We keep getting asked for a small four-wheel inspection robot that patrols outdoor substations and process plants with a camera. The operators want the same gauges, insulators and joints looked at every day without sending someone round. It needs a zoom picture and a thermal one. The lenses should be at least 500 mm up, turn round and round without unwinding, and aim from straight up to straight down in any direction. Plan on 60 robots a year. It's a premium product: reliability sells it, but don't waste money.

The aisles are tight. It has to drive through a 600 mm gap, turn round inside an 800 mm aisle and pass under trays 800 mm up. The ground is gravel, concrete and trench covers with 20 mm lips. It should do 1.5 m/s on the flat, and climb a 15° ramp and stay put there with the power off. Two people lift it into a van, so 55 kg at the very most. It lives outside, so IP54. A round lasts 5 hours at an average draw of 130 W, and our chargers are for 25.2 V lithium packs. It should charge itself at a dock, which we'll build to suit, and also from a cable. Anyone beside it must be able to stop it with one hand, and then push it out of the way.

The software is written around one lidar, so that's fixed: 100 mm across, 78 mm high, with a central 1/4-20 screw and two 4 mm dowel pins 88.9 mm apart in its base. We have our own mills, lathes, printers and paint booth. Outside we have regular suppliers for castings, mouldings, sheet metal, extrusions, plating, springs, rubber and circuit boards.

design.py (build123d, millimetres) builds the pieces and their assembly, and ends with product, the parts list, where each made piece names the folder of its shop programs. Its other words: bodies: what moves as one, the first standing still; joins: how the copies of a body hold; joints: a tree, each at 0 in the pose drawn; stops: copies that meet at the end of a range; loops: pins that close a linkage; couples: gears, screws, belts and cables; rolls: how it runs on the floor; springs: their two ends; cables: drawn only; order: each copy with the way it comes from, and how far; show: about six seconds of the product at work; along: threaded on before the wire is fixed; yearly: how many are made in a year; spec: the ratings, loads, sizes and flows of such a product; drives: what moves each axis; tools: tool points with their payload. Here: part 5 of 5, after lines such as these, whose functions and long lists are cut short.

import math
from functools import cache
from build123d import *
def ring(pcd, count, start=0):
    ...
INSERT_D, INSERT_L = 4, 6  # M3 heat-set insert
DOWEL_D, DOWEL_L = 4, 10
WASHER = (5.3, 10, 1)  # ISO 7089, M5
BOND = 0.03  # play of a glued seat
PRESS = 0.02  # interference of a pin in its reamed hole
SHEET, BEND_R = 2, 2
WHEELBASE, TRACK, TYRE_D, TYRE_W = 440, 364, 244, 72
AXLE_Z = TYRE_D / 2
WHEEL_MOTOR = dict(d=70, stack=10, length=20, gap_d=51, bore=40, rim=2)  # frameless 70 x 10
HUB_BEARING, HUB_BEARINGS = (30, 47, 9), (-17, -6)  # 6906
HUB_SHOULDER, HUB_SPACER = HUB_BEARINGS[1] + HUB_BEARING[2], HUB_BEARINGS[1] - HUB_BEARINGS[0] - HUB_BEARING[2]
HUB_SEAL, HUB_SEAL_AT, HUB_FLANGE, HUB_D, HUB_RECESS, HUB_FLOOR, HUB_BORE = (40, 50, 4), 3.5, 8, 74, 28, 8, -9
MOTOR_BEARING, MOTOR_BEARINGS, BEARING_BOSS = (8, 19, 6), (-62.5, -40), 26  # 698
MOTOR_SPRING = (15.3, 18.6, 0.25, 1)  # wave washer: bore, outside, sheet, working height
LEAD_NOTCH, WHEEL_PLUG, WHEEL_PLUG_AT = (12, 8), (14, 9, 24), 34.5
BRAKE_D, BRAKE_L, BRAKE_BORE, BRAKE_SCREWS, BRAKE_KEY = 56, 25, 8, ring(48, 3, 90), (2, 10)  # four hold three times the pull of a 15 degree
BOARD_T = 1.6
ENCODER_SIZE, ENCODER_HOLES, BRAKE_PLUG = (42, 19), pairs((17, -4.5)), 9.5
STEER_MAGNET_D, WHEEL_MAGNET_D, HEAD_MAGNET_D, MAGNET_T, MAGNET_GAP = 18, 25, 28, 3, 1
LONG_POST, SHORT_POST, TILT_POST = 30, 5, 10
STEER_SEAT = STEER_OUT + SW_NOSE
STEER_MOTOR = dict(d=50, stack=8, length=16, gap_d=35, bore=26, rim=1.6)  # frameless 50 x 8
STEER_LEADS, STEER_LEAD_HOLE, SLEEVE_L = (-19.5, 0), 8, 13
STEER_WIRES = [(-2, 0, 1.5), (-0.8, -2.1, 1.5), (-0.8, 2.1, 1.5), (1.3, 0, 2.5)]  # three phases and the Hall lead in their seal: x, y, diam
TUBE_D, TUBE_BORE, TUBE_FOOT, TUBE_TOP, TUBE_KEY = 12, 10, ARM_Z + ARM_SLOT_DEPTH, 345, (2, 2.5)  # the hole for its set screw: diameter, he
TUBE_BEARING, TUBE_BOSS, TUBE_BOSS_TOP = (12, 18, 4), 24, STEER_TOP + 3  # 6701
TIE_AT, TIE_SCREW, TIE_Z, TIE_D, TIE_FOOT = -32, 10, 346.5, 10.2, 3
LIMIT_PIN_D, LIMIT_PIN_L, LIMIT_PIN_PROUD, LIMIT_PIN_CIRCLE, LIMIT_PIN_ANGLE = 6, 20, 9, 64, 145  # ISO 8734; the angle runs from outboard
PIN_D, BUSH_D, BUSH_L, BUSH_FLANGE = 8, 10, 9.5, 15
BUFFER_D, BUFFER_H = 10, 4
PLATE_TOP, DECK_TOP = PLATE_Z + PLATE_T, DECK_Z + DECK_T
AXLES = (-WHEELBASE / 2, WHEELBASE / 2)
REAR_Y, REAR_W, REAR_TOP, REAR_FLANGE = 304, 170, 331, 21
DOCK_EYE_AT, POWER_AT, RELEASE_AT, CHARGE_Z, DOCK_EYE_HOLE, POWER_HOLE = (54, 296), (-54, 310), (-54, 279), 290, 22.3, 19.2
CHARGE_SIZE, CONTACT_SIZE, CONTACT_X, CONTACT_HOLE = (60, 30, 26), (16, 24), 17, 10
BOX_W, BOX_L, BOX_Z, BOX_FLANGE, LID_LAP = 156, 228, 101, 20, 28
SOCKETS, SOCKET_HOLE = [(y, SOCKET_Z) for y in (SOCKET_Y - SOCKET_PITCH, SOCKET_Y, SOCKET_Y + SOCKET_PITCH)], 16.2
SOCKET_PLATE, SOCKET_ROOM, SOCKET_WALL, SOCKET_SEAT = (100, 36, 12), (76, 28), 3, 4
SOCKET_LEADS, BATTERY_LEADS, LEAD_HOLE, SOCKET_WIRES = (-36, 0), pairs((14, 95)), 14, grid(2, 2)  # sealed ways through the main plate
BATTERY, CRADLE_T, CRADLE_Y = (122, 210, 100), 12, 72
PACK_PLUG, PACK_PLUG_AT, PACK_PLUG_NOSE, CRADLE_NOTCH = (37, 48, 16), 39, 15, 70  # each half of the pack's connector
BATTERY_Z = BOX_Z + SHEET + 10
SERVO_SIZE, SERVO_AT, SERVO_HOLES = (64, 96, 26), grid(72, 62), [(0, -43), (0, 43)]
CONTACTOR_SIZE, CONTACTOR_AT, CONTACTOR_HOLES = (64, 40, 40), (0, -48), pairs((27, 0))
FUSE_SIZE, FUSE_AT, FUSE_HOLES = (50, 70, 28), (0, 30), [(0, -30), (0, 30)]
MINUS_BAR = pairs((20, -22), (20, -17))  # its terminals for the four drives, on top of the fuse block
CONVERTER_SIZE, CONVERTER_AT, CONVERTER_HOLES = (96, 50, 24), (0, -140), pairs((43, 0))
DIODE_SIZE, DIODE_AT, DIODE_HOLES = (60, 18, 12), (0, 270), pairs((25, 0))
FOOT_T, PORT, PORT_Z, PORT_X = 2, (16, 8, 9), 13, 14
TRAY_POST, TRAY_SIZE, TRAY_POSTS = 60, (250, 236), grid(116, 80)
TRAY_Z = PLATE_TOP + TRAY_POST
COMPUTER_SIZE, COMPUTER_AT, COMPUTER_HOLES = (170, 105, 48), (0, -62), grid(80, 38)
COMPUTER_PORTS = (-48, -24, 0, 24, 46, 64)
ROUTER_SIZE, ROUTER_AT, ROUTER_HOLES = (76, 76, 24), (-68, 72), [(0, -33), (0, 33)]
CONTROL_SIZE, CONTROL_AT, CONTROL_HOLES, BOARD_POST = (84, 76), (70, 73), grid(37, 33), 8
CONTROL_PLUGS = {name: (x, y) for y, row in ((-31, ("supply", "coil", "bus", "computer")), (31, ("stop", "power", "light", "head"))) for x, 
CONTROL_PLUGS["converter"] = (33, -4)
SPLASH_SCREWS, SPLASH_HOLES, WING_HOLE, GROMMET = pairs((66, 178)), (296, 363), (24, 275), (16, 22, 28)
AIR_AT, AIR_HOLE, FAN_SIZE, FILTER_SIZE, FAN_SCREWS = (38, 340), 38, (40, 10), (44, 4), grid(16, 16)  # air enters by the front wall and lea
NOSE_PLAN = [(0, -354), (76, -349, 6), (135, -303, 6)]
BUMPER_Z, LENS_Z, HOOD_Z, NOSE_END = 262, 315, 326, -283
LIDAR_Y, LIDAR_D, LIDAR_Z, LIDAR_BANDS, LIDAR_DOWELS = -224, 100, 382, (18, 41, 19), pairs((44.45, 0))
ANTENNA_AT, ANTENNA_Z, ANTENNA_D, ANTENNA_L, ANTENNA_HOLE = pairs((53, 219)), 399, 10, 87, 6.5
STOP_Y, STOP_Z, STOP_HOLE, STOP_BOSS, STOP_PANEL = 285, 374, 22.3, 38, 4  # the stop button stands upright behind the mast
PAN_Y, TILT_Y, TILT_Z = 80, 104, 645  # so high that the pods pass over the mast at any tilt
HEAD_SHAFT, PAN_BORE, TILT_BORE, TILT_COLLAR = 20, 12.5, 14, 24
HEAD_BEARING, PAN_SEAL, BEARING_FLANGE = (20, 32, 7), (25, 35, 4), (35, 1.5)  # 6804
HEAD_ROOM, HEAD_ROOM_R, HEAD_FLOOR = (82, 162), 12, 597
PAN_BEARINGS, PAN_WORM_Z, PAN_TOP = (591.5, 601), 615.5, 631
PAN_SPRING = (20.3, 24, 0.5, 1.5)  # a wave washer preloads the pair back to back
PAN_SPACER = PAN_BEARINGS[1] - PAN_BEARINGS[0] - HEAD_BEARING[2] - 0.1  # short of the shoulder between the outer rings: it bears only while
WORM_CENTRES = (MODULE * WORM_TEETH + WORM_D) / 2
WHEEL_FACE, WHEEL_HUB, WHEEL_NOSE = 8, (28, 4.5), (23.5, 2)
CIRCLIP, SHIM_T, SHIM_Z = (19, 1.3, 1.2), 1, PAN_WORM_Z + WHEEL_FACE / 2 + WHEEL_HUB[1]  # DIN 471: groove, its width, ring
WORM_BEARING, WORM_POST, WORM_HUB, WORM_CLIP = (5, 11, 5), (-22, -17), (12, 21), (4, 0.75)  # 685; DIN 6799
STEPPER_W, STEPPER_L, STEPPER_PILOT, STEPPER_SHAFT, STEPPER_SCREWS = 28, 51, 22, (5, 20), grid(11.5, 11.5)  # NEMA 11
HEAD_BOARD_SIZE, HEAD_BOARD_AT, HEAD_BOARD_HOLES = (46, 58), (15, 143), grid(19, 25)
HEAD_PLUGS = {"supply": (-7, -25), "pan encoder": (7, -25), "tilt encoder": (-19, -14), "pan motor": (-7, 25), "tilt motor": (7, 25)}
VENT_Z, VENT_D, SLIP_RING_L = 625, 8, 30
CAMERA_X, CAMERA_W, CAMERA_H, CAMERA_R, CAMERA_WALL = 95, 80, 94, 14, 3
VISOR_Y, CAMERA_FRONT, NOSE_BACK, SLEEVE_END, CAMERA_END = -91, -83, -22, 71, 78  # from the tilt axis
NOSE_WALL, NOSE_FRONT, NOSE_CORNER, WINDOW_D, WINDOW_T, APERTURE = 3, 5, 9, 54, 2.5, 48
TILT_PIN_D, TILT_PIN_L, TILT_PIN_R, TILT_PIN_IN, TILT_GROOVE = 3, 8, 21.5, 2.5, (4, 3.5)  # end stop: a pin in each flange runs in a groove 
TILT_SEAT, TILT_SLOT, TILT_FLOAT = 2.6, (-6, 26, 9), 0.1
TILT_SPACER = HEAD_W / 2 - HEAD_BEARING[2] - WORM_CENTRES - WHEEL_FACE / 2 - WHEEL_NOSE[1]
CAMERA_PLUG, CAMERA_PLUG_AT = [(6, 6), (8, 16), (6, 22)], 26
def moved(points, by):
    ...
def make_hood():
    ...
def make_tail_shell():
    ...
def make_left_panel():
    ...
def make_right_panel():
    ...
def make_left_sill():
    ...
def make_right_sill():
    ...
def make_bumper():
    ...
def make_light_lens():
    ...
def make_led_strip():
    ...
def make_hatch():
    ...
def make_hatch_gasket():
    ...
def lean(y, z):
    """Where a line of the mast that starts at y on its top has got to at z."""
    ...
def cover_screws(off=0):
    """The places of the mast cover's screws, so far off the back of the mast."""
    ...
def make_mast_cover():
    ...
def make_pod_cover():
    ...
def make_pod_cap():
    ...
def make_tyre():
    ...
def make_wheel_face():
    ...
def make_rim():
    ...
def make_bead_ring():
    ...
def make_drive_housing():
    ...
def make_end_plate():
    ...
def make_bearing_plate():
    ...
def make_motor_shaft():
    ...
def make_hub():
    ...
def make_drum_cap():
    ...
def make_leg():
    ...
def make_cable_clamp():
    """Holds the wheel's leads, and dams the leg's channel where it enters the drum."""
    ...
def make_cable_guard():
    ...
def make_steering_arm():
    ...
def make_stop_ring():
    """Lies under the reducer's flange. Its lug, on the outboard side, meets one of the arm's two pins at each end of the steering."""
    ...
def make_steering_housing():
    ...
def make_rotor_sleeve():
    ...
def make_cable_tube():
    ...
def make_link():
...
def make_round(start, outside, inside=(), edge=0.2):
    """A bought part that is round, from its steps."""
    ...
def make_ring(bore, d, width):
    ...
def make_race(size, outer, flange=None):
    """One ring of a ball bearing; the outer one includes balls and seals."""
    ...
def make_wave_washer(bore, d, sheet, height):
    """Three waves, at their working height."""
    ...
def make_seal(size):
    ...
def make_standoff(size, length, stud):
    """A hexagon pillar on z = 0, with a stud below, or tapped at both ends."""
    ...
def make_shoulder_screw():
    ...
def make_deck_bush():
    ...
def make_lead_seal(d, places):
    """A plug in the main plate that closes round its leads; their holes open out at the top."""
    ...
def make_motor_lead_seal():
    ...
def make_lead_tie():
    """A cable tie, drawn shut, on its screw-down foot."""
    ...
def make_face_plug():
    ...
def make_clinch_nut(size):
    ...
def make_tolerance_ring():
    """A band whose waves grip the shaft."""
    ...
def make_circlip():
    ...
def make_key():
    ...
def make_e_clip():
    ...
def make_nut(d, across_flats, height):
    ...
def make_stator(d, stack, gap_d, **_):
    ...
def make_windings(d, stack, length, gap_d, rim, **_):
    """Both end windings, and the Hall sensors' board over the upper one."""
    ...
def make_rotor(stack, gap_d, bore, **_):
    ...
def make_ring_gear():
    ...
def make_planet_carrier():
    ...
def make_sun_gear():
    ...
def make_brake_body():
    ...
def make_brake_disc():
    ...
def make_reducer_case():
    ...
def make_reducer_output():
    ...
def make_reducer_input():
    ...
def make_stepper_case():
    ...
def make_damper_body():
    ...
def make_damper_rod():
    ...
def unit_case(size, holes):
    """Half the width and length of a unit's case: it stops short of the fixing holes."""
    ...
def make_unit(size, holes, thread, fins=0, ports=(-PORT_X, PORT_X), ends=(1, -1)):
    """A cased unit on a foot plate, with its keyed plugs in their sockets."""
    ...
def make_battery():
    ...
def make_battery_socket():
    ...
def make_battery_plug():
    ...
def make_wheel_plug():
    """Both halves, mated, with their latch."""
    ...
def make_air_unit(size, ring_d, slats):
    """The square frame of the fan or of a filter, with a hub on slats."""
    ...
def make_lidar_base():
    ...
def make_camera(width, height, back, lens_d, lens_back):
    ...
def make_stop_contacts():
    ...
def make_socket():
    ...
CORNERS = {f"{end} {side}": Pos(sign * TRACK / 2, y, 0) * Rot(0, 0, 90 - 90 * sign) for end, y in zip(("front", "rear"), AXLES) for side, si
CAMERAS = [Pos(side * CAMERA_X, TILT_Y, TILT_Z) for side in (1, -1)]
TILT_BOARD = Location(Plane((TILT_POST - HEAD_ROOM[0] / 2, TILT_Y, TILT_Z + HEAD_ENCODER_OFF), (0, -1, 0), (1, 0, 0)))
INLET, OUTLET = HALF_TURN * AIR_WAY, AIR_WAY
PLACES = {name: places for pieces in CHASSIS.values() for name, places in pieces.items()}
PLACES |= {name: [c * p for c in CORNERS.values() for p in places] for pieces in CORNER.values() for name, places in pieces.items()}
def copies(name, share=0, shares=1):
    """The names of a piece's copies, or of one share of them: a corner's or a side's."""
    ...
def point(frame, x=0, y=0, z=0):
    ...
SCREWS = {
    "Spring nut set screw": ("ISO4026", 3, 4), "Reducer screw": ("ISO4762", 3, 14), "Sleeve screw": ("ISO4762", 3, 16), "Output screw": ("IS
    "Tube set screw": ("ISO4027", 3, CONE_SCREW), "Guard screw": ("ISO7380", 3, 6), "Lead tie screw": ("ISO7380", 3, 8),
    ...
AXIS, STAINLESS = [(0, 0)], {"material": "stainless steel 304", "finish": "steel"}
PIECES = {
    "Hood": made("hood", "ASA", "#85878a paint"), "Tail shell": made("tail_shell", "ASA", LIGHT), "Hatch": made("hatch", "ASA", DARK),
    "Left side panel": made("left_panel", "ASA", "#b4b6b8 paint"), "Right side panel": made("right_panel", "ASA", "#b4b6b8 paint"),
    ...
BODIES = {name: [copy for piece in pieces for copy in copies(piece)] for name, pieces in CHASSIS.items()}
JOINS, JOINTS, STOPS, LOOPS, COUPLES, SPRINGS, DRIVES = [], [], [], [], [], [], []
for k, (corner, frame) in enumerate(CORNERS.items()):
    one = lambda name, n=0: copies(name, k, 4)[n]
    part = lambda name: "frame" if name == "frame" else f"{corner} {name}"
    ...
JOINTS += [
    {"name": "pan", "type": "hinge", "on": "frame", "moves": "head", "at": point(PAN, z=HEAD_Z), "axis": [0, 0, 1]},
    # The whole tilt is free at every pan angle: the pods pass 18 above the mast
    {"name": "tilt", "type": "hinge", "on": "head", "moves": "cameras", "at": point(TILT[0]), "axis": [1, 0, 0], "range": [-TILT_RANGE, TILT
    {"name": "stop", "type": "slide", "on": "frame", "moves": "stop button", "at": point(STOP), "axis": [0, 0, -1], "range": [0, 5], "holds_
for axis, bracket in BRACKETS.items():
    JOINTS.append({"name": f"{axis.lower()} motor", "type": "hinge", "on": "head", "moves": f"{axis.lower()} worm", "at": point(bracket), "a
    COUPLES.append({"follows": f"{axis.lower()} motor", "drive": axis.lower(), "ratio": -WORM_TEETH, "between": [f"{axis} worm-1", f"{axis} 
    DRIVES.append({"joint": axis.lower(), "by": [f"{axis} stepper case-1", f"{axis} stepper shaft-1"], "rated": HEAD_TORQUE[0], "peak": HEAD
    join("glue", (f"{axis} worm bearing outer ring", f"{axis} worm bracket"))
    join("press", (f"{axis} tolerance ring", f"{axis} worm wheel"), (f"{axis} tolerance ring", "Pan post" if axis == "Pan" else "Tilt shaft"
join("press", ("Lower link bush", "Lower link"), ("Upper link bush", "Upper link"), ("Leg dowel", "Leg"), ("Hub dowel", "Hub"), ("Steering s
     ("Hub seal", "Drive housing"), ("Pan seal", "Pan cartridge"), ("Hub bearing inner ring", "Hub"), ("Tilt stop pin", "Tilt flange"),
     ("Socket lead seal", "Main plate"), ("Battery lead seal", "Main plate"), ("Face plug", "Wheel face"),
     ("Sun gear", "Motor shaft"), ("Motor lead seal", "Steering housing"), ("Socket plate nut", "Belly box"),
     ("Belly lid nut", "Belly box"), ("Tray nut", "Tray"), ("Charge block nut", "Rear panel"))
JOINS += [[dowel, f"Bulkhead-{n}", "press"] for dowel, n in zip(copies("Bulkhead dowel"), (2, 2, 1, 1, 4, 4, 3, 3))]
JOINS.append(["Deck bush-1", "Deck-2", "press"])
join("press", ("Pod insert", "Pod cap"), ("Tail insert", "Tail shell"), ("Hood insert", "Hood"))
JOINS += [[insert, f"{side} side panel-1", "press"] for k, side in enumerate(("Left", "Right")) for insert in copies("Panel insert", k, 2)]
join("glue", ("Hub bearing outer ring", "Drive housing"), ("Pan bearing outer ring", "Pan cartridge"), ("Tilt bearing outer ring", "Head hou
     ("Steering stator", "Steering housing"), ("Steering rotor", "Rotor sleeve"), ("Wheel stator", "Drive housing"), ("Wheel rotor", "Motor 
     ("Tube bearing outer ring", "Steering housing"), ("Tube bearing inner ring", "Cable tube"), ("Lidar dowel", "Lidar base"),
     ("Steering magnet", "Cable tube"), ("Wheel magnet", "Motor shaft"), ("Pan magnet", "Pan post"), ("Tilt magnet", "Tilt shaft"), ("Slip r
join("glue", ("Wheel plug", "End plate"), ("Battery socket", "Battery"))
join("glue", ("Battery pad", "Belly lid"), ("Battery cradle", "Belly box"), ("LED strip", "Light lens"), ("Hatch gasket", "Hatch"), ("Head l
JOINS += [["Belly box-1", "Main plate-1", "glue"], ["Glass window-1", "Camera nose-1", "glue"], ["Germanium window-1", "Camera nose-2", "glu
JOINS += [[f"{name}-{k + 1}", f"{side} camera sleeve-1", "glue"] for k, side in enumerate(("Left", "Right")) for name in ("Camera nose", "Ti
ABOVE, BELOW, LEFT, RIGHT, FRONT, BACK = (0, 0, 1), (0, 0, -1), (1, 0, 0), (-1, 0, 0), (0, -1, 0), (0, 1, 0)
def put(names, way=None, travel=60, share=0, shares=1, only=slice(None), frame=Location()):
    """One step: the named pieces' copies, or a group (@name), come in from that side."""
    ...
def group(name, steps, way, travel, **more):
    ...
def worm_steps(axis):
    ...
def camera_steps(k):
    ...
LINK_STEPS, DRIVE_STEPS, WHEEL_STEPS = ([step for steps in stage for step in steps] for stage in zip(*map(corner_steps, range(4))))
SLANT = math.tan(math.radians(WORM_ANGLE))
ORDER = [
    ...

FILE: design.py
    put("Lidar pedestal", ABOVE, 20), put("Pedestal screw", BELOW, 100), put("Bumper", ABOVE, 70), put("Bumper screw", ABOVE, 20),
    *group("light", [put("Light lens"), put("LED strip", ABOVE, 15)], ABOVE, 20), *group("hood", [put("Hood"), put("Hood insert", BELOW, 10)], ABOVE, 80),
    put("Hood screw", BELOW, 75), put("Lap screw", ABOVE, 20),
    *group("lidar", [put("Lidar base, Lidar window, Lidar cap"), put("Lidar dowel", BELOW, 10)], ABOVE, 40), put("Lidar screw", BELOW, 145),
    {"group": "hatch", "steps": [put("Hatch"), put("Hatch gasket") | {"path": [[0, -5, 0], [0, 0, -12]]}]}, put("@hatch") | {"path": [[0, 5, 0], [0, 0, 20]]}, put("Hatch screw", ABOVE, 15),
    put("Mast", ABOVE, 90), put("Mast screw", BELOW, 100), put("Mast cover", BACK, 120), put("Mast cover screw", ABOVE, 40, frame=cover_screws()[0]), put("Pan post", ABOVE, 10), put("Pan post screw", ABOVE, 25),
    *group("head case", [put("Head housing"), put("Pan cartridge", BELOW, 25), put("Cartridge screw", BELOW, 15), put("Pan bearing outer ring, Pan bearing inner ring", BELOW, 25, 0, 2),
                         put("Pan seal", BELOW, 12), put("Pan spacer", ABOVE, 95), put("Pan bearing outer ring, Pan bearing inner ring", ABOVE, 90, 1, 2)], ABOVE, 50),
    put("Pan wave washer", ABOVE, 85), *group("pan wheel", [put("Pan worm wheel"), put("Pan tolerance ring", ABOVE, 12)], ABOVE, 80), put("Pan shim", ABOVE, 70), put("Pan circlip", ABOVE, 70),
    put("Breather", BACK, 10), put("Pan magnet", ABOVE, 65), put("Slip ring case, Slip ring rotor", ABOVE, 85),
    {"group": "pan drive", "steps": worm_steps("Pan")}, put("@pan drive") | {"path": [[0, -10 * SLANT, 10], [0, 0, 80]]}, put("Pan bracket screw", RIGHT, 20),
    put("Pan encoder post, Head board post", ABOVE, 100), put("Pan encoder board, Head board", ABOVE, 90), put("Pan encoder screw, Head board screw", ABOVE, 90),
    put("Tilt bearing outer ring, Tilt bearing inner ring", LEFT, 12, 0, 2), put("Tilt spacer") | {"path": [[-2, 0, 0], [0, 0, 60]]}, put("Tilt worm wheel", ABOVE, 70),
    # A mandrel through the left bearing centres spacer and wheel and backs up its inner ring, while the shaft is pressed in up to its collar.
    *group("tilt shaft", [put("Tilt shaft"), put("Tilt magnet", RIGHT, 35), put("Tilt tolerance ring", LEFT, 45)], RIGHT, 115),
    put("Tilt bearing outer ring, Tilt bearing inner ring", RIGHT, 20, 1, 2),
    *group("tilt drive", worm_steps("Tilt"), ABOVE, 40), put("Tilt bracket screw", LEFT, 20),
    *group("tilt encoder", [put("Tilt encoder board"), put("Tilt encoder post", RIGHT, 5), put("Tilt encoder screw", LEFT, 10)], ABOVE, 35), put("Tilt post screw", RIGHT, 15),
    *group("head top", [put("Head lid"), put("Head lid gasket", BELOW, 15)], ABOVE, 15), put("Head lid screw", LEFT, 20, only=slice(1)), put("Head lid screw", RIGHT, 20, only=slice(1, None)),
    *camera_steps(0), *camera_steps(1), *WHEEL_STEPS,
]

# Battery, 25.2 V (21 empty, 29.4 full; all that hangs on it bears 30 V): two 10 mm2 leads from the keyed plug behind the rear lid to the fuse block and its 40 A main fuse.
#   One socket (two 7 A pins and 1.5 mm2 a pole) and the dock contacts (2.5 mm2) charge it through a 10 A branch; a blocking diode for each keeps them dead when free.
#   Charging ends at 28.7 V, which leaves room for what the wheels give back; the drives cut that off at 29.4 V.
# Drive rail, 25.2 V, behind the contactor: a 4 mm2 pair to each servo drive, 6 A rated. Each limits what it takes to 9 A, so the pack gives 40 A at most, with all else on.
#   The contactor opens only the plus. Each minus comes straight from the fuse block's bar, and is also the return of the release line.
#   The peak currents below flow in the phases, not in the rail: 9 A gives a wheel its rated torque at full speed, and its peak torque up to 0.5 m/s.
#   Each servo drive runs one corner: wheel motor (8 A, 21 A peak, three 1.5 mm2 FEP wires), steering motor (3 A, 8 A peak, three of 0.5 mm2), a lead for the Hall sensors of each,
#   both encoder boards (5 V) and the brake (24 V, 0.8 A to open, then less). The bus cable brings CAN, the stop line and the release line.
#   The wheel's leads are fine-stranded and lie loose side by side in the steering tube, so that they wind round each other; the leg's clamp and the pod's tie hold their ends.
# Control rail, 25.2 V, 5 A branch, through the power button: control board (3.3 V made on it), light strip 0.17 A, the converter's remote on input,
#   and through the slip ring the head board's logic, which reads the pan and tilt encoder boards.
# Stop line, from the control rail through one contact of the stop button: contactor coil 0.13 A, the motor supply of both stepper drivers (0.67 A a phase), and the servo drives'
#   safe torque off inputs, which also open their brake outputs. The other contact tells the control board; the computer stays on.
# Release line, 5 A branch, through the release button: opens the four brakes with the torque off, only while it is held, so that a stopped robot can be pushed.
#   With a flat pack the charger feeds it.
# 12 V rail, 8 A from the converter on a 7.5 A branch: computer 2.1 A with the dock camera on its USB, fan 0.1 A, and router 0.4 A, which passes 0.7 A to the lidar
#   and 0.6 A to the cameras. Each camera has a link of its own: the slip ring's 18 ways are 2 x 4 for data, 2 x 2 for their 12 V, 5 for the head board and one for the screens.
CABLES = []


def cable(d, colour, *runs):
    """A cable round corners (x, y, z), bent at three diameters' radius. A body's name stands before the corners that it holds."""
    holder, corners = "frame", []
    for item in runs:
        holder, corners = (item, corners) if isinstance(item, str) else (holder, [*corners, (holder, Vector(item))])
    ways = [(b - a).normalized() for (_, a), (_, b) in zip(corners, corners[1:])]
    through = [(*corners[0], ways[0])]
    for (holder, at), before, after in zip(corners[1:], ways, ways[1:]):
        cut = 3 * d * math.tan(math.radians(before.get_angle(after)) / 2)
        through += [(holder, at - before * cut, before), (holder, at + after * cut, after)] if cut > 0.5 else [(holder, at, after)]
    through.append((*corners[-1], ways[-1]))
    CABLES.append({"d": d, "finish": f"{colour} rubber", "through": [[name, [round(v, 1) for v in at], [round(v, 3) for v in way]] for name, at, way in through]})


def beside(runs, offset):
    """The corners of a lead that keeps its place in a bundle, from those of the bundle's middle line and the lead's offset at the start."""
    corners = [Vector(item) for item in runs if not isinstance(item, str)]
    ways = [(b - a).normalized() for a, b in zip(corners, corners[1:])]
    lead = [corners[0] + Vector(offset)]
    for at, before, after in zip(corners[1:], ways, ways[1:] + ways[-1:]):
        lead.append(lead[-1] + before * ((at - lead[-1]).dot(before + after) / before.dot(before + after)))
    return [item if isinstance(item, str) else tuple(lead.pop(0)) for item in runs]


def leaving(at, size, holes, x, end, floor=PLATE_TOP, lead=16):
    """The face of a unit's plug, and the first corner straight out from it."""
    y = unit_case(size, holes)[1] + PORT[1]
    return [(at[0] + x, at[1] + end * reach, floor + PORT_Z) for reach in (y, y + lead)]


def servo(side, end, x, way, lead=16):
    return leaving((side * SERVO_AT[-2][0], end * SERVO_AT[-2][1]), SERVO_SIZE, SERVO_HOLES, side * x, end * way, lead=lead)


def fuse(x, end, lead=10):
    return leaving(FUSE_AT, FUSE_SIZE, FUSE_HOLES, x, end, lead=lead)


def contactor(x, end, lead=14):
    return leaving(CONTACTOR_AT, CONTACTOR_SIZE, CONTACTOR_HOLES, x, end, lead=lead)


def converter(x):
    return leaving(CONVERTER_AT, CONVERTER_SIZE, CONVERTER_HOLES, x, 1, lead=10)


def computer(port):
    return leaving(COMPUTER_AT, COMPUTER_SIZE, COMPUTER_HOLES, COMPUTER_PORTS[port], 1, TRAY_Z + SHEET, 14)


def router(x, end, lead=16):
    return leaving(ROUTER_AT, ROUTER_SIZE, ROUTER_HOLES, x, end, TRAY_Z + SHEET, lead)


def control(plug, z=358):
    """A plug on the control board, and the first corner above it."""
    (x, y), = moved([CONTROL_PLUGS[plug]], CONTROL_AT)
    return [(x, y, TRAY_Z + SHEET + BOARD_POST + BOARD_T), (x, y, z)]


def head_plug(plug, z):
    (x, y), = moved([HEAD_PLUGS[plug]], HEAD_BOARD_AT)
    return [(x, y, HEAD_FLOOR + SHORT_POST + BOARD_T), (x, y, z)]


def encoder(board, lead, x=0):
    """An encoder board's plug, and the first corner straight out from it."""
    return [tuple(point(board, x, -ENCODER_SIZE[1] / 2 - reach, BOARD_T + 1.5)) for reach in (-1, lead)]


def above(corners, z):
    return [*corners, (*corners[-1][:2], z)]


BAY_Z, LOW_HOLE, HIGH_HOLE = 306, *SPLASH_HOLES
for k, (corner, frame) in enumerate(CORNERS.items()):
    side, end = (math.copysign(1, v) for v in point(frame)[:2])
    at = lambda x, toward, z: (side * (TRACK / 2 + x), end * (WHEELBASE / 2 - toward), z)  # outboard, toward the middle, up
    leg, pod, hole = f"{corner} leg", f"{corner} pod", wing(*WING_HOLE)
    wheel_board, steering_board = PLACES["Wheel encoder board"][k], PLACES["Steering encoder board"][k]

    wall = [(side * x, end * y, z) for x, y, z in (point(hole, z=reach) for reach in (22, -20))]

    def up_the_leg(toward, out):
        """Up the leg's channel, along the arm and through the tube, for a lead that lies so far outboard in its bundle."""
        middle = [at(-51.7, 0, 182), at(-51.7, 0, 215), at(-57, 0, 232), at(-57, 0, 253.4), at(0.8, 0, 253.4), at(0.8, 0, 275), pod, at(0.8, 0, 350), at(-16, 0, 350)]
        return beside(middle, (side * out, -end * toward, 0))

    def to_the_drive(port, toward, rise):
        """From the pod's tie, the slack loop and the way through the splash wall."""
        middle = [at(TIE_AT + 3, 0, TIE_Z), at(-43, 0, TIE_Z), at(-54, 24, TIE_Z), at(-61, 50, 338), "frame", at(-46, 62, 304), *wall]
        return [*beside(middle, (0, -end * toward, rise)), *servo(side, end, port, 1, 14)[::-1]]

    for n, (d, colour, toward, out) in enumerate(((2.2, "red", -2.3, -1.7), (2.2, "yellow", 0, -1.7), (2.2, "blue", 2.3, -1.7), (2.5, "black", 1.8, 1))):  # the wheel's phases and Hall lead
        pin, top, channel = 2.4 * n - 3, AXLE_Z + WHEEL_PLUG_AT + WHEEL_PLUG[1] / 2, up_the_leg(toward, out)
        cable(d, colour, leg, at(-55.5, pin, AXLE_Z + 33), at(-55.5, pin, 168.5), at(-71, pin, 168.5), at(-71, pin, top - 0.5))
        cable(d, colour, leg, at(-84, pin, top - 0.5), at(-84, pin, 171.5), (*channel[0][:2], 171.5), *channel[1:], *to_the_drive(PORT_X + pin, toward, out + 2))
    cable(3.5, "grey", leg, *encoder(wheel_board, 13), at(-90, -26, 83), at(-82, -44, 124), at(-76, -28, 160), at(-74, -7, 168), at(-50.8, -1.3, 168), *up_the_leg(-1.3, 0.9)[1:], *to_the_drive(PORT_X - 6, -1.3, 2.9))
    cable(2, "grey", leg, *encoder(wheel_board, 7, BRAKE_PLUG), tuple(point(wheel_board, BRAKE_PLUG, -16.5, 17)), tuple(point(wheel_board, BRAKE_PLUG, -3.5, 17)))
    for n, ((x, toward, d), colour) in enumerate(zip(STEER_WIRES, ("red", "yellow", "blue", "black"))):
        cable(d, colour, pod, *above([at(STEER_LEADS[0] + x, toward, 331.7)], TIE_Z + x / 2 - 3), *to_the_drive(2.2 * n - 2 - PORT_X, toward, x / 2 - 3))
    cable(2.5, "grey", pod, *encoder(steering_board, 7), at(34, 27, 343), at(-28, 29, 345), *to_the_drive(-6 - PORT_X, 4.6, -1)[2:])
    feed = [*above(contactor(side * (PORT_X + 4 * end), -1, 16), BAY_Z), (side * (38 + 4 * end), -50, BAY_Z), *above(servo(side, end, 4 * end - PORT_X, -1), BAY_Z)[::-1]]
    plus, minus = ([(x + off, y + off * (0 < n < len(feed) - 1), z + off) for n, (x, y, z) in enumerate(feed)] for off in (1.6, -1.6))
    cable(4.5, "red", *plus)
    cable(4.5, "black", *above([(*moved(MINUS_BAR, FUSE_AT)[k], PLATE_TOP + FUSE_SIZE[2])], minus[-3][2]), *minus[-3:])

cable(6, "red", fuse(PORT_X, -1)[0], contactor(PORT_X, 1)[0])

for side, colour in ((1, "red"), (-1, "black")):
    pole = (BATTERY_LEADS[side < 0][0], PACK_PLUG_AT + PACK_PLUG[1] - PACK_PLUG_NOSE, BATTERY_Z + BATTERY[2] + PACK_PLUG[2] / 2)
    cable(6, colour, *above([fuse(side * PORT_X, 1)[0], (*BATTERY_LEADS[side < 0], PLATE_TOP + PORT_Z)], pole[2]), pole)
    contact, to_the_fuse = (side * CONTACT_X, REAR_Y + CHARGE_SIZE[2] - 1, CHARGE_Z), [(side * 2, 150, LOW_HOLE - 5), *fuse(side * (PORT_X + 6), 1, 45)[::-1]]
    if side > 0:
        cable(3.5, colour, contact, *above([(CONTACT_X, DIODE_AT[1], PLATE_TOP + DIODE_SIZE[2])], CHARGE_Z)[::-1])
        cable(3.5, colour, *above([(2, DIODE_AT[1], PLATE_TOP + DIODE_SIZE[2])], LOW_HOLE - 5), *to_the_fuse)
    else:
        cable(3.5, colour, contact, (-CONTACT_X, 285, CHARGE_Z), (-2, 258, LOW_HOLE - 5), *to_the_fuse)
    cable(3, "blue", servo(side, -1, PORT_X, -1)[0], servo(side, 1, PORT_X, -1)[0])
    x, y = ANTENNA_AT[side < 0]
    cable(2.5, "black", (x, y, ANTENNA_Z - 11), (x, y, HIGH_HOLE), (side * 2, 184, HIGH_HOLE), (side * 2, 150, HIGH_HOLE), *router(side * 3 - PORT_X, 1, 20)[::-1])
cable(3, "red", *above(fuse(-PORT_X - 5, -1), BAY_Z - 4), *above(converter(-PORT_X), BAY_Z - 4)[::-1])
cable(3, "red", *above(fuse(-PORT_X + 5, -1), BAY_Z - 8), (12, 24, BAY_Z - 8), (12, 24, 358), *control("supply")[::-1])
cable(2.5, "orange", *above(contactor(-PORT_X, 1, 8), BAY_Z), (36, 18, BAY_Z), (36, 18, 358), *control("coil")[::-1])
cable(3, "yellow", *above(converter(PORT_X - 3), 311), (0, 12.5, 311), *computer(2)[::-1])
cable(3, "yellow", *above(converter(PORT_X + 3), 312), (-2, -30, 312), (-51, 20, 312), *router(PORT_X - 3, -1)[::-1])
cable(2, "orange", *control("converter", 372), (26, 20, 372), (26, 20, 313), *above(converter(5 - PORT_X), 313)[::-1])
cable(3, "blue", *control("bus"), (50, 25, 366), (50, 25, 296), *above(servo(1, 1, PORT_X + 5, -1, 10), 296)[::-1])
cable(3, "blue", *above(servo(1, -1, PORT_X + 5, -1, 10), 311), *above(servo(-1, -1, PORT_X + 5, -1, 10), 311)[::-1])
cable(3, "grey", *control("computer"), *above(computer(4), 358)[::-1])
cable(4, "green", *computer(0), *router(-PORT_X + 3, -1, 23.5)[::-1])
cable(3, "yellow", (4, STOP_Y, STOP_Z - 47), (4, STOP_Y, LOW_HOLE + 4), (4, 145, LOW_HOLE + 4), (20, 135, 358), *control("stop")[::-1])
cable(2.5, "black", (DOCK_EYE_AT[0], REAR_Y - 20, DOCK_EYE_AT[1]), (DOCK_EYE_AT[0], 266, DOCK_EYE_AT[1]), (5, 266, LOW_HOLE), (5, 140, LOW_HOLE), (20, 70, 311), *above(computer(5), 311)[::-1])
for x, end in ((0, fuse(PORT_X - 6, 1, 20)), (-2.7, servo(-1, 1, PORT_X + 6, 1, 10))):
    cable(2.5, "orange", (RELEASE_AT[0] - x, REAR_Y - 30, RELEASE_AT[1]), (RELEASE_AT[0] - x, 263 - x, RELEASE_AT[1]), (x, 263 - x, LOW_HOLE), (x, 145, LOW_HOLE), *above(end, LOW_HOLE)[::-1])
cable(2, "yellow", *above([tuple(point(INLET, y=-FAN_SIZE[0] / 2, z=-SHEET - FAN_SIZE[1] / 2))], BAY_Z - 16), *above(converter(PORT_X + 6), BAY_Z - 16)[::-1])
cable(2.5, "grey", (POWER_AT[0], REAR_Y - 30, POWER_AT[1]), (POWER_AT[0], 264, POWER_AT[1]), (-4, 264, LOW_HOLE + 4), (-4, 145, LOW_HOLE + 4), (30, 138, 358), *control("power")[::-1])
cable(2.5, "red", (0, NOSE_PLAN[0][1] + 9, LENS_Z + 7), (0, -310, LENS_Z + 7), (0, -275, LOW_HOLE), (0, -140, LOW_HOLE), (50, -128, 378), *control("light", 378)[::-1])
cable(5, "black", (0, LIDAR_Y + 40, LIDAR_Z), (0, LIDAR_Y + 40, HIGH_HOLE - 3), (0, -148, HIGH_HOLE), (-30, -118, 378), *above(router(-PORT_X - 4, -1, 20), 378)[::-1])
to_the_diode = [(-32, 80, BAY_Z - 14), (-5.4, 145, LOW_HOLE - 1), *above([(-5.4, DIODE_AT[1], PLATE_TOP + DIODE_SIZE[2])], LOW_HOLE - 1)[::-1]]
for (y, z), colour, way, end in zip([*SOCKETS[:2], *moved([(-2, 0), (2, 0)], SOCKETS[2])], ("grey", "grey", "black", "red"), moved(SOCKET_WIRES, SOCKET_LEADS),
                                    (above(computer(1), BAY_Z)[::-1], above(computer(3), BAY_Z)[::-1], above(fuse(-PORT_X, -1), BAY_Z - 14)[::-1], to_the_diode)):
    cable(2.5, colour, (13 - BOX_W / 2 - SOCKET_PLATE[2], y, z), (-67, y, z), (-67, y, 235), (*way, 235), (*way, BAY_Z - 14), *end)
down_the_mast = [(0, y, z) for y, z in ((PAN_Y, PAN_TOP - SLIP_RING_L), (PAN_Y, 524), lean(111, 524), lean(111, 404), (AXLES[1], LOW_HOLE), (148, LOW_HOLE))]
for (x, y), colour, end in zip(ring(4.7, 3), ("black", "green", "green"), ([(45, 140, 358), *control("head")[::-1]], *[[(x - 30, 135, 332), *router(PORT_X + x, 1, 20)[::-1]] for x in (4, -4)])):
    cable(4, colour, *beside(down_the_mast, (x, y, 0)), *end)

RING_TOP = PAN_TOP + 4
cable(3, "black", "head", (1.5, PAN_Y, RING_TOP), (1.5, PAN_Y, 664), *head_plug("supply", 664)[::-1])
cable(2.5, "black", "head", (-WORM_CENTRES, 150, PAN_WORM_Z + STEPPER_W / 2), (-WORM_CENTRES, 150, 644), *head_plug("pan motor", 644)[::-1])
cable(2.5, "black", "head", (32, 34, TILT_Z + WORM_CENTRES - STEPPER_W / 2), (32, 34, 615), (37.5, 70, 615), (37.5, 125, 630), *head_plug("tilt motor", 634)[::-1])
cable(2, "grey", "head", *encoder(PLACES["Pan encoder board"][0], 8), (29, 42, 618), (29, 102, 618), *head_plug("pan encoder", 622)[::-1])
cable(2, "grey", "head", *encoder(TILT_BOARD, 6), (-22, 138, 685), (-8, 138, 640), *head_plug("tilt encoder", 636)[::-1])
for side, back in ((1, 14), (-1, 8)):
    x, y = TILT_SLOT[0] - 5 * side, TILT_Y + 2 * side
    cable(3.5, "green", "head", (-1.5, PAN_Y - 1.5 * side, RING_TOP), (x / 2, PAN_Y - 3, 677), (x, y, 677), "cameras", (x, y, TILT_Z), (side * CAMERA_PLUG_AT, TILT_Y, TILT_Z))
    cable(3.5, "green", "cameras", (side * (CAMERA_PLUG_AT + CAMERA_PLUG[-1][1]), TILT_Y, TILT_Z), (side * 64.5, TILT_Y, TILT_Z),
          (side * 64.5, TILT_Y + 36, TILT_Z), (side * CAMERA_X, TILT_Y + 36, TILT_Z), (side * CAMERA_X, TILT_Y + back, TILT_Z))


def steer(*angles):
    return {f"{corner} steering": angle for corner, angle in zip(CORNERS, angles)}


product = {
    "name": "Four-wheel-steered inspection robot",
    "yearly": 60,
    "pieces": PIECES, "bodies": BODIES, "joins": JOINS, "joints": JOINTS, "stops": STOPS, "loops": LOOPS, "couples": COUPLES, "springs": SPRINGS, "drives": DRIVES,
    "tools": [{"on": name, "at": point(camera, y=CAMERA_FRONT), "payload_kg": 0} for name, camera in zip(copies("Camera nose"), CAMERAS)],  # it carries nothing but its cameras
    "rolls": {"along": [0, -1, 0], "wheels": [[f"{corner} wheel", tyre] for corner, tyre in zip(CORNERS, copies("Tyre"))]},
    "cables": CABLES,
    "order": ORDER,
    "show": [
        {"move": {"roll": 350}, "seconds": 1.5},
        {"move": {"pan": 80, "tilt": -15}, "light": True, "seconds": 1},
        {"move": {"pan": -80, "tilt": 10, **steer(-50, 50, 50, -50)}, "seconds": 1.4},
        {"move": {"pan": 0, "tilt": 0}, "seconds": 0.7},
        {"move": {"tilt": -65, **steer(-90, 90, 90, -90)}, "seconds": 0.8},
        {"move": {"tilt": 35, **steer(0, 0, 0, 0)}, "seconds": 1},
        {"move": {"tilt": 0, "roll": 0}, "seconds": 1.2}],
    # Head, cameras, drums, steering motors and battery box keep splashes out. The shells and pod covers only shed rain: what lies under them is cased, potted or lacquered,
    # and the sealant in the shells' seams and under the drum caps is not drawn
    "spec": {"grams": 45000, "size": [460, 696, 697], "volts": 25.2, "watts": 130, "ip": 54, "run_hours": 5},
}


def placed(name, shape=None):
    shape = shape or make_screw(*SCREWS[name])
    return [place * shape for place in PLACES[name]]


if __name__ == "__main__":
    link = make_link()
    insert = make_round(-INSERT_L, [(INSERT_D, 0)], [(3, 0)])
    dowel = make_round(0, [(DOWEL_D, DOWEL_L)], edge=0.4)
    pivot = make_shoulder_screw()
    bush = make_round(1 - BUSH_L, [(BUSH_D + 2 * PRESS, 0), (BUSH_FLANGE, 1)], [(PIN_D, 1)])
    encoder = make_encoder_board()
    short_post = make_standoff(3, SHORT_POST, 6)
    long_post = make_standoff(3, LONG_POST, 6)
    head_magnet = make_ring(HEAD_SHAFT + BOND, HEAD_MAGNET_D, MAGNET_T)
    worm = make_worm()
    worm_wheel = make_worm_wheel()
    bracket = make_worm_bracket()
    clip = make_e_clip()
    stepper = make_stepper_case()
    stepper_shaft = make_round(-20, [(STEPPER_SHAFT[0] - 0.01, STEPPER_SHAFT[1])])
    worm_inner = make_race(WORM_BEARING, False)
    worm_outer = make_race(WORM_BEARING, True)
    pane = make_round(0, [(WINDOW_D, WINDOW_T)])
    button = make_round(-30, [(17, -18), (19, 0), (22, 2), (14, 2.5)])
    shim = make_bracket_shim()
    assembly = Compound(children=[
        *placed("Main plate", make_main_plate()),  # Main plate
        *placed("Deck", make_deck()),  # Deck
        *placed("Bulkhead", make_bulkhead()),  # Bulkhead
        *placed("Bulkhead dowel", dowel),  # Bulkhead dowel
        *placed("Bulkhead screw"),  # Bulkhead screw
        *placed("Deck screw"),  # Deck screw
        *placed("Socket lead seal", make_lead_seal(2.5, SOCKET_WIRES)),  # Socket lead seal
        *placed("Battery lead seal", make_lead_seal(6, AXIS)),  # Battery lead seal
        *placed("Deck bush", make_deck_bush()),  # Deck bush
        *placed("Belly box", make_belly_box()),  # Belly box
        *placed("Box washer", make_ring(*WASHER)),  # Box washer
        *placed("Box screw"),  # Box screw
        *placed("Belly lid", make_belly_lid()),  # Belly lid
        *placed("Belly lid nut", make_clinch_nut(4)),  # Belly lid nut
        *placed("Belly lid screw"),  # Belly lid screw
        *placed("Battery", make_battery()),  # Battery
        *placed("Battery cradle", make_battery_cradle()),  # Battery cradle
        *placed("Battery pad", make_battery_pad()),  # Battery pad
        *placed("Battery socket", make_battery_socket()),  # Battery socket
        *placed("Battery plug", make_battery_plug()),  # Battery plug
        *placed("Socket plate", make_socket_plate()),  # Socket plate
        *placed("Socket plate screw"),  # Socket plate screw
        *placed("Socket plate nut", make_clinch_nut(3)),  # Socket plate nut
        *placed("Socket", make_socket()),  # Socket
        *placed("Socket nut", make_nut(16, 19, 3)),  # Socket nut
        *placed("Servo drive", make_unit(SERVO_SIZE, SERVO_HOLES, 4, 6)),  # Servo drive
        *placed("Contactor", make_unit(CONTACTOR_SIZE, CONTACTOR_HOLES, 4)),  # Contactor
        *placed("Fuse block", make_unit(FUSE_SIZE, FUSE_HOLES, 4)),  # Fuse block
        *placed("Converter", make_unit(CONVERTER_SIZE, CONVERTER_HOLES, 4, 8, ends=[1])),  # Converter
        *placed("Dock diode", make_unit(DIODE_SIZE, DIODE_HOLES, 4, ends=[])),  # Dock diode
        *placed("Unit screw"),  # Unit screw
        *placed("Tray post", make_standoff(4, TRAY_POST, 6)),  # Tray post
        *placed("Tray", make_tray()),  # Tray
        *placed("Tray nut", make_clinch_nut(3)),  # Tray nut
        *placed("Tray screw"),  # Tray screw
        *placed("Computer", make_unit(COMPUTER_SIZE, COMPUTER_HOLES, 3, 16, COMPUTER_PORTS, [1])),  # Computer
        *placed("Router", make_unit(ROUTER_SIZE, ROUTER_HOLES, 3)),  # Router
        *placed("Computer screw"),  # Computer screw
        *placed("Control board post", make_standoff(3, BOARD_POST, 6)),  # Control board post
        *placed("Control board", make_control_board()),  # Control board
        *placed("Control board screw"),  # Control board screw
        *placed("Splash wall", make_splash_wall()),  # Splash wall
        *placed("Splash wall screw"),  # Splash wall screw
        *placed("Grommet", make_round(-3.5, [(GROMMET[2], -SHEET / 2), (GROMMET[1], SHEET / 2), (GROMMET[2], 3.5)], [(GROMMET[0], 3.5)], 0.6)),  # Grommet
        *placed("Air filter", make_air_unit(FILTER_SIZE, 12, 12)),  # Air filter
        *placed("Fan", make_air_unit(FAN_SIZE, 22, 7)),  # Fan
        *placed("Fan screw"),  # Fan screw
        *placed("Filter screw"),  # Filter screw
        *placed("Filter nut", make_nut(3, 5.5, -2.4)),  # Filter nut
        *placed("Rear panel", make_rear_panel()),  # Rear panel
        *placed("Rear panel screw"),  # Rear panel screw
        *placed("Stop button body", make_round(-20, [(22, 0), (29.5, 11)], [(15.1, 11)])),  # Stop button body
        *placed("Stop button nut", make_round(-6, [(29, 0)], [(22, 0)])),  # Stop button nut
        *placed("Stop button contacts", make_stop_contacts()),  # Stop button contacts
        *placed("Power button", button),  # Power button
        *placed("Power button nut", make_nut(19, 22, 3)),  # Power button nut
        *placed("Release button", button),  # Release button
        *placed("Release button nut", make_nut(19, 22, 3)),  # Release button nut
        *placed("Dock camera", make_round(-20, [(22, 0), (27, 4), (16, 4.5)])),  # Dock camera
        *placed("Dock camera nut", make_nut(22, 25, 3)),  # Dock camera nut
        *placed("Charge block", make_charge_block()),  # Charge block
        *placed("Charge block nut", make_clinch_nut(3)),  # Charge block nut
        *placed("Charge block screw"),  # Charge block screw
        *placed("Charge contact", make_charge_contact()),  # Charge contact
        *placed("Tail shell", make_tail_shell()),  # Tail shell
        *placed("Tail insert", insert),  # Tail insert
        *placed("Tail screw"),  # Tail screw
        *placed("Antenna", make_round(-11, [(6.35, 0), (ANTENNA_D, ANTENNA_L)], edge=0.6)),  # Antenna
        *placed("Antenna nut", make_nut(6.35, 8, 2.5)),  # Antenna nut
        *placed("Left side panel", make_left_panel()),  # Left side panel
        *placed("Right side panel", make_right_panel()),  # Right side panel
        *placed("Panel insert", insert),  # Panel insert
        *placed("Left sill", make_left_sill()),  # Left sill
        *placed("Right sill", make_right_sill()),  # Right sill
        *placed("Shell screw"),  # Shell screw
        *placed("Fender screw"),  # Fender screw
        *placed("Bumper", make_bumper()),  # Bumper
        *placed("Bumper screw"),  # Bumper screw
        *placed("Light lens", make_light_lens()),  # Light lens
        *placed("LED strip", make_led_strip()),  # LED strip
        *placed("Hood", make_hood()),  # Hood
        *placed("Hood insert", insert),  # Hood insert
        *placed("Hood screw"),  # Hood screw
        *placed("Lap screw"),  # Lap screw
        *placed("Hatch gasket", make_hatch_gasket()),  # Hatch gasket
        *placed("Hatch", make_hatch()),  # Hatch
        *placed("Hatch screw"),  # Hatch screw
        *placed("Lidar pedestal", make_lidar_pedestal()),  # Lidar pedestal
        *placed("Pedestal screw"),  # Pedestal screw
        *placed("Lidar dowel", dowel),  # Lidar dowel
        *placed("Lidar screw", make_screw("ISO4762", 6.35, 12.7)),  # Lidar screw
        *placed("Lidar base", make_lidar_base()),  # Lidar base
        *placed("Lidar window", make_round(0, [(LIDAR_D - 0.6, LIDAR_BANDS[1])])),  # Lidar window
        *placed("Lidar cap", make_round(0, [(LIDAR_D, LIDAR_BANDS[2])], edge=0.8)),  # Lidar cap
        *placed("Mast", make_mast()),  # Mast
        *placed("Mast screw"),  # Mast screw
        *placed("Mast cover", make_mast_cover()),  # Mast cover
        *placed("Mast cover screw"),  # Mast cover screw
        *placed("Pan post", make_pan_post()),  # Pan post
        *placed("Pan post screw"),  # Pan post screw
        *placed("Pan bearing inner ring", make_race(HEAD_BEARING, False)),  # Pan bearing inner ring
        *placed("Pan wave washer", make_wave_washer(*PAN_SPRING)),  # Pan wave washer
        *placed("Pan spacer", make_ring(HEAD_SHAFT + 0.1, HEAD_SHAFT + 4, PAN_SPACER)),  # Pan spacer
        *placed("Pan worm wheel", worm_wheel),  # Pan worm wheel
        *placed("Pan tolerance ring", make_tolerance_ring()),  # Pan tolerance ring
        *placed("Pan shim", make_ring(HEAD_SHAFT + 0.1, WHEEL_HUB[0], SHIM_T)),  # Pan shim
        *placed("Pan circlip", make_circlip()),  # Pan circlip
        *placed("Pan magnet", head_magnet),  # Pan magnet
        *placed("Slip ring case", make_round(-SLIP_RING_L, [(PAN_BORE - 0.1, 0), (18, 1.5)], [(5.1, -20.1), (8.1, -3.9), (5.1, 1.5)])),  # Slip ring case
        *placed("Stop button head", make_round(-8, [(15, 16), (30, 35)], edge=3)),  # Stop button head
        *placed("Head housing", make_head_housing()),  # Head housing
        *placed("Head lid", make_head_lid()),  # Head lid
        *placed("Head lid gasket", make_head_lid_gasket()),  # Head lid gasket
        *placed("Head lid screw"),  # Head lid screw
        *placed("Breather", make_round(-5, [(VENT_D, 0), (12, 4)], edge=0.5)),  # Breather
        *placed("Pan cartridge", make_pan_cartridge()),  # Pan cartridge
        *placed("Cartridge screw"),  # Cartridge screw
        *placed("Pan seal", make_seal(PAN_SEAL)),  # Pan seal
        *placed("Pan bearing outer ring", make_race(HEAD_BEARING, True)),  # Pan bearing outer ring
        *placed("Slip ring rotor", make_round(-20, [(8, -4), (5, 1.7), (7, 4)])),  # Slip ring rotor
        *placed("Pan encoder post", long_post),  # Pan encoder post
        *placed("Pan encoder board", encoder),  # Pan encoder board
        *placed("Pan encoder screw"),  # Pan encoder screw
        *placed("Tilt encoder post", make_standoff(3, TILT_POST, 0)),  # Tilt encoder post
        *placed("Tilt encoder board", encoder),  # Tilt encoder board
        *placed("Tilt encoder screw"),  # Tilt encoder screw
        *placed("Tilt post screw"),  # Tilt post screw
        *placed("Tilt bearing outer ring", make_race(HEAD_BEARING, True, BEARING_FLANGE)),  # Tilt bearing outer ring
        *placed("Head board post", short_post),  # Head board post
        *placed("Head board", make_head_board()),  # Head board
        *placed("Head board screw"),  # Head board screw
        *placed("Pan worm bracket", bracket),  # Pan worm bracket
        *placed("Pan worm bearing outer ring", worm_outer),  # Pan worm bearing outer ring
        *placed("Pan stepper case", stepper),  # Pan stepper case
        *placed("Pan stepper screw"),  # Pan stepper screw
        *placed("Pan bracket screw"),  # Pan bracket screw
        *placed("Pan bracket shim", shim),  # Pan bracket shim
        *placed("Tilt worm bracket", bracket),  # Tilt worm bracket
        *placed("Tilt worm bearing outer ring", worm_outer),  # Tilt worm bearing outer ring
        *placed("Tilt stepper case", stepper),  # Tilt stepper case
        *placed("Tilt stepper screw"),  # Tilt stepper screw
        *placed("Tilt bracket screw"),  # Tilt bracket screw
        *placed("Tilt bracket shim", shim),  # Tilt bracket shim
        *placed("Pan worm", worm),  # Pan worm
        *placed("Pan worm bearing inner ring", worm_inner),  # Pan worm bearing inner ring
        *placed("Pan worm clip", clip),  # Pan worm clip
        *placed("Pan stepper shaft", stepper_shaft),  # Pan stepper shaft
        *placed("Pan worm set screw"),  # Pan worm set screw
        *placed("Tilt worm", worm),  # Tilt worm
        *placed("Tilt worm bearing inner ring", worm_inner),  # Tilt worm bearing inner ring
        *placed("Tilt worm clip", clip),  # Tilt worm clip
        *placed("Tilt stepper shaft", stepper_shaft),  # Tilt stepper shaft
        *placed("Tilt worm set screw"),  # Tilt worm set screw
        *placed("Tilt shaft", make_tilt_shaft()),  # Tilt shaft
        *placed("Tilt bearing inner ring", make_race(HEAD_BEARING, False)),  # Tilt bearing inner ring
        *placed("Tilt worm wheel", worm_wheel),  # Tilt worm wheel
        *placed("Tilt tolerance ring", make_tolerance_ring()),  # Tilt tolerance ring
        *placed("Tilt magnet", head_magnet),  # Tilt magnet
        *placed("Tilt spacer", make_ring(HEAD_SHAFT + 0.1, TILT_COLLAR, TILT_SPACER)),  # Tilt spacer
        *placed("Tilt flange", make_tilt_flange()),  # Tilt flange
        *placed("Tilt stop pin", make_round(0, [(TILT_PIN_D, TILT_PIN_L)], edge=0.3)),  # Tilt stop pin
        *placed("Flange set screw"),  # Flange set screw
        *placed("Flange screw"),  # Flange screw
        *placed("Left camera sleeve", make_left_sleeve()),  # Left camera sleeve
        *placed("Right camera sleeve", make_right_sleeve()),  # Right camera sleeve
        *placed("Camera nose", make_camera_nose()),  # Camera nose
        *placed("Camera back", make_camera_back()),  # Camera back
        *placed("Camera carrier", make_camera_carrier()),  # Camera carrier
        *placed("Camera gasket", make_camera_gasket()),  # Camera gasket
        *placed("Sleeve side screw"),  # Sleeve side screw
        *placed("Carrier back screw"),  # Carrier back screw
        *placed("Camera screw"),  # Camera screw
        *placed("Camera plug", make_round(0, CAMERA_PLUG)),  # Camera plug
        *placed("Zoom camera", make_camera(50, 60, 14, 44, -66)),  # Zoom camera
        *placed("Thermal camera", make_camera(44, 44, 8, 40, -40)),  # Thermal camera
        *placed("Glass window", pane),  # Glass window
        *placed("Germanium window", pane),  # Germanium window
        *placed("Inner pivot screw", pivot),  # Inner pivot screw
        *placed("Buffer", make_round(-BUFFER_H, [(BUFFER_D, 0)], edge=0.8)),  # Buffer
        *placed("Spring", make_spring()),  # Spring
        *placed("Lower link", link),  # Lower link
        *placed("Lower link bush", bush),  # Lower link bush
        *placed("Upper link", link),  # Upper link
        *placed("Upper link bush", bush),  # Upper link bush
        *placed("Damper body", make_damper_body()),  # Damper body
        *placed("Spring nut", make_spring_nut()),  # Spring nut
        *placed("Spring nut set screw"),  # Spring nut set screw
        *placed("Damper rod", make_damper_rod()),  # Damper rod
        *placed("Steering housing", make_steering_housing()),  # Steering housing
        *placed("Outer pivot screw", pivot),  # Outer pivot screw
        *placed("Steering stator", make_stator(**STEER_MOTOR)),  # Steering stator
        *placed("Steering windings", make_windings(**STEER_MOTOR)),  # Steering windings
        *placed("Reducer case", make_reducer_case()),  # Reducer case
        *placed("Stop ring", make_stop_ring()),  # Stop ring
        *placed("Reducer screw"),  # Reducer screw
        *placed("Tube bearing outer ring", make_race(TUBE_BEARING, True)),  # Tube bearing outer ring
        *placed("Motor lead seal", make_motor_lead_seal()),  # Motor lead seal
        *placed("Lead tie", make_lead_tie()),  # Lead tie
        *placed("Lead tie screw"),  # Lead tie screw
        *placed("Steering encoder post", short_post),  # Steering encoder post
        *placed("Steering encoder board", encoder),  # Steering encoder board
        *placed("Steering encoder screw"),  # Steering encoder screw
        *placed("Pod cover", make_pod_cover()),  # Pod cover
        *placed("Pod cap", make_pod_cap()),  # Pod cap
        *placed("Pod insert", insert),  # Pod insert
        *placed("Pod screw"),  # Pod screw
        *placed("Reducer input", make_reducer_input()),  # Reducer input
        *placed("Rotor sleeve", make_rotor_sleeve()),  # Rotor sleeve
        *placed("Steering rotor", make_rotor(**STEER_MOTOR)),  # Steering rotor
        *placed("Sleeve screw"),  # Sleeve screw
        *placed("Reducer output", make_reducer_output()),  # Reducer output
        *placed("Steering arm", make_steering_arm()),  # Steering arm
        *placed("Output screw"),  # Output screw
        *placed("Cable tube", make_cable_tube()),  # Cable tube
        *placed("Tube set screw"),  # Tube set screw
        *placed("Tube bearing inner ring", make_race(TUBE_BEARING, False)),  # Tube bearing inner ring
        *placed("Magnet spacer", make_ring(TUBE_D + 0.1, TUBE_D + 2, TUBE_TOP - MAGNET_T - STEER_SEAT - TUBE_BOSS_TOP)),  # Magnet spacer
        *placed("Cable guard", make_cable_guard()),  # Cable guard
        *placed("Guard screw"),  # Guard screw
        *placed("Steering magnet", make_ring(TUBE_D + 2 * BOND, STEER_MAGNET_D, MAGNET_T)),  # Steering magnet
        *placed("Leg", make_leg()),  # Leg
        *placed("Leg screw"),  # Leg screw
        *placed("Leg dowel", dowel),  # Leg dowel
        *placed("Steering stop pin", make_round(0, [(LIMIT_PIN_D, LIMIT_PIN_L)], edge=0.6)),  # Steering stop pin
        *placed("Cable clamp", make_cable_clamp()),  # Cable clamp
        *placed("Clamp screw"),  # Clamp screw
        *placed("Drive housing", make_drive_housing()),  # Drive housing
        *placed("Drum cap", make_drum_cap()),  # Drum cap
        *placed("Drum screw"),  # Drum screw

        *placed("Hub bearing outer ring", make_race(HUB_BEARING, True)),  # Hub bearing outer ring
        *placed("Hub seal", make_seal(HUB_SEAL)),  # Hub seal
        *placed("Ring gear", make_ring_gear()),  # Ring gear
        *placed("Bearing plate", make_bearing_plate()),  # Bearing plate
        *placed("Gear screw"),  # Gear screw
        *placed("Motor bearing outer ring", make_race(MOTOR_BEARING, True)),  # Motor bearing outer ring
        *placed("Wheel stator", make_stator(**WHEEL_MOTOR)),  # Wheel stator
        *placed("Wheel windings", make_windings(**WHEEL_MOTOR)),  # Wheel windings
        *placed("End plate", make_end_plate()),  # End plate
        *placed("End plate screw"),  # End plate screw
        *placed("Motor wave washer", make_wave_washer(*MOTOR_SPRING)),  # Motor wave washer
        *placed("Wheel plug", make_wheel_plug()),  # Wheel plug
        *placed("Brake body", make_brake_body()),  # Brake body
        *placed("Brake screw"),  # Brake screw
        *placed("Wheel encoder post", long_post),  # Wheel encoder post
        *placed("Wheel encoder board", encoder),  # Wheel encoder board
        *placed("Wheel encoder screw"),  # Wheel encoder screw
        *placed("Motor shaft", make_motor_shaft()),  # Motor shaft
        *placed("Wheel rotor", make_rotor(**WHEEL_MOTOR)),  # Wheel rotor
        *placed("Motor bearing inner ring", make_race(MOTOR_BEARING, False)),  # Motor bearing inner ring
        *placed("Sun gear", make_sun_gear()),  # Sun gear
        *placed("Brake key", make_key()),  # Brake key
        *placed("Brake disc", make_brake_disc()),  # Brake disc
        *placed("Wheel magnet", make_ring(BRAKE_BORE, WHEEL_MAGNET_D, MAGNET_T)),  # Wheel magnet
        *placed("Hub", make_hub()),  # Hub
        *placed("Hub dowel", dowel),  # Hub dowel
        *placed("Hub spacer", make_ring(HUB_BEARING[0] + 0.1, HUB_BEARING[0] + 4, HUB_SPACER)),  # Hub spacer
        *placed("Hub bearing inner ring", make_race(HUB_BEARING, False)),  # Hub bearing inner ring
        *placed("Planet carrier", make_planet_carrier()),  # Planet carrier
        *placed("Carrier screw"),  # Carrier screw
        *placed("Rim", make_rim()),  # Rim
        *placed("Tyre", make_tyre()),  # Tyre
        *placed("Bead ring", make_bead_ring()),  # Bead ring
        *placed("Bead screw"),  # Bead screw
        *placed("Wheel bolt"),  # Wheel bolt
        *placed("Wheel face", make_wheel_face()),  # Wheel face
        *placed("Face screw"),  # Face screw
        *placed("Face plug", make_face_plug()),  # Face plug
    ])
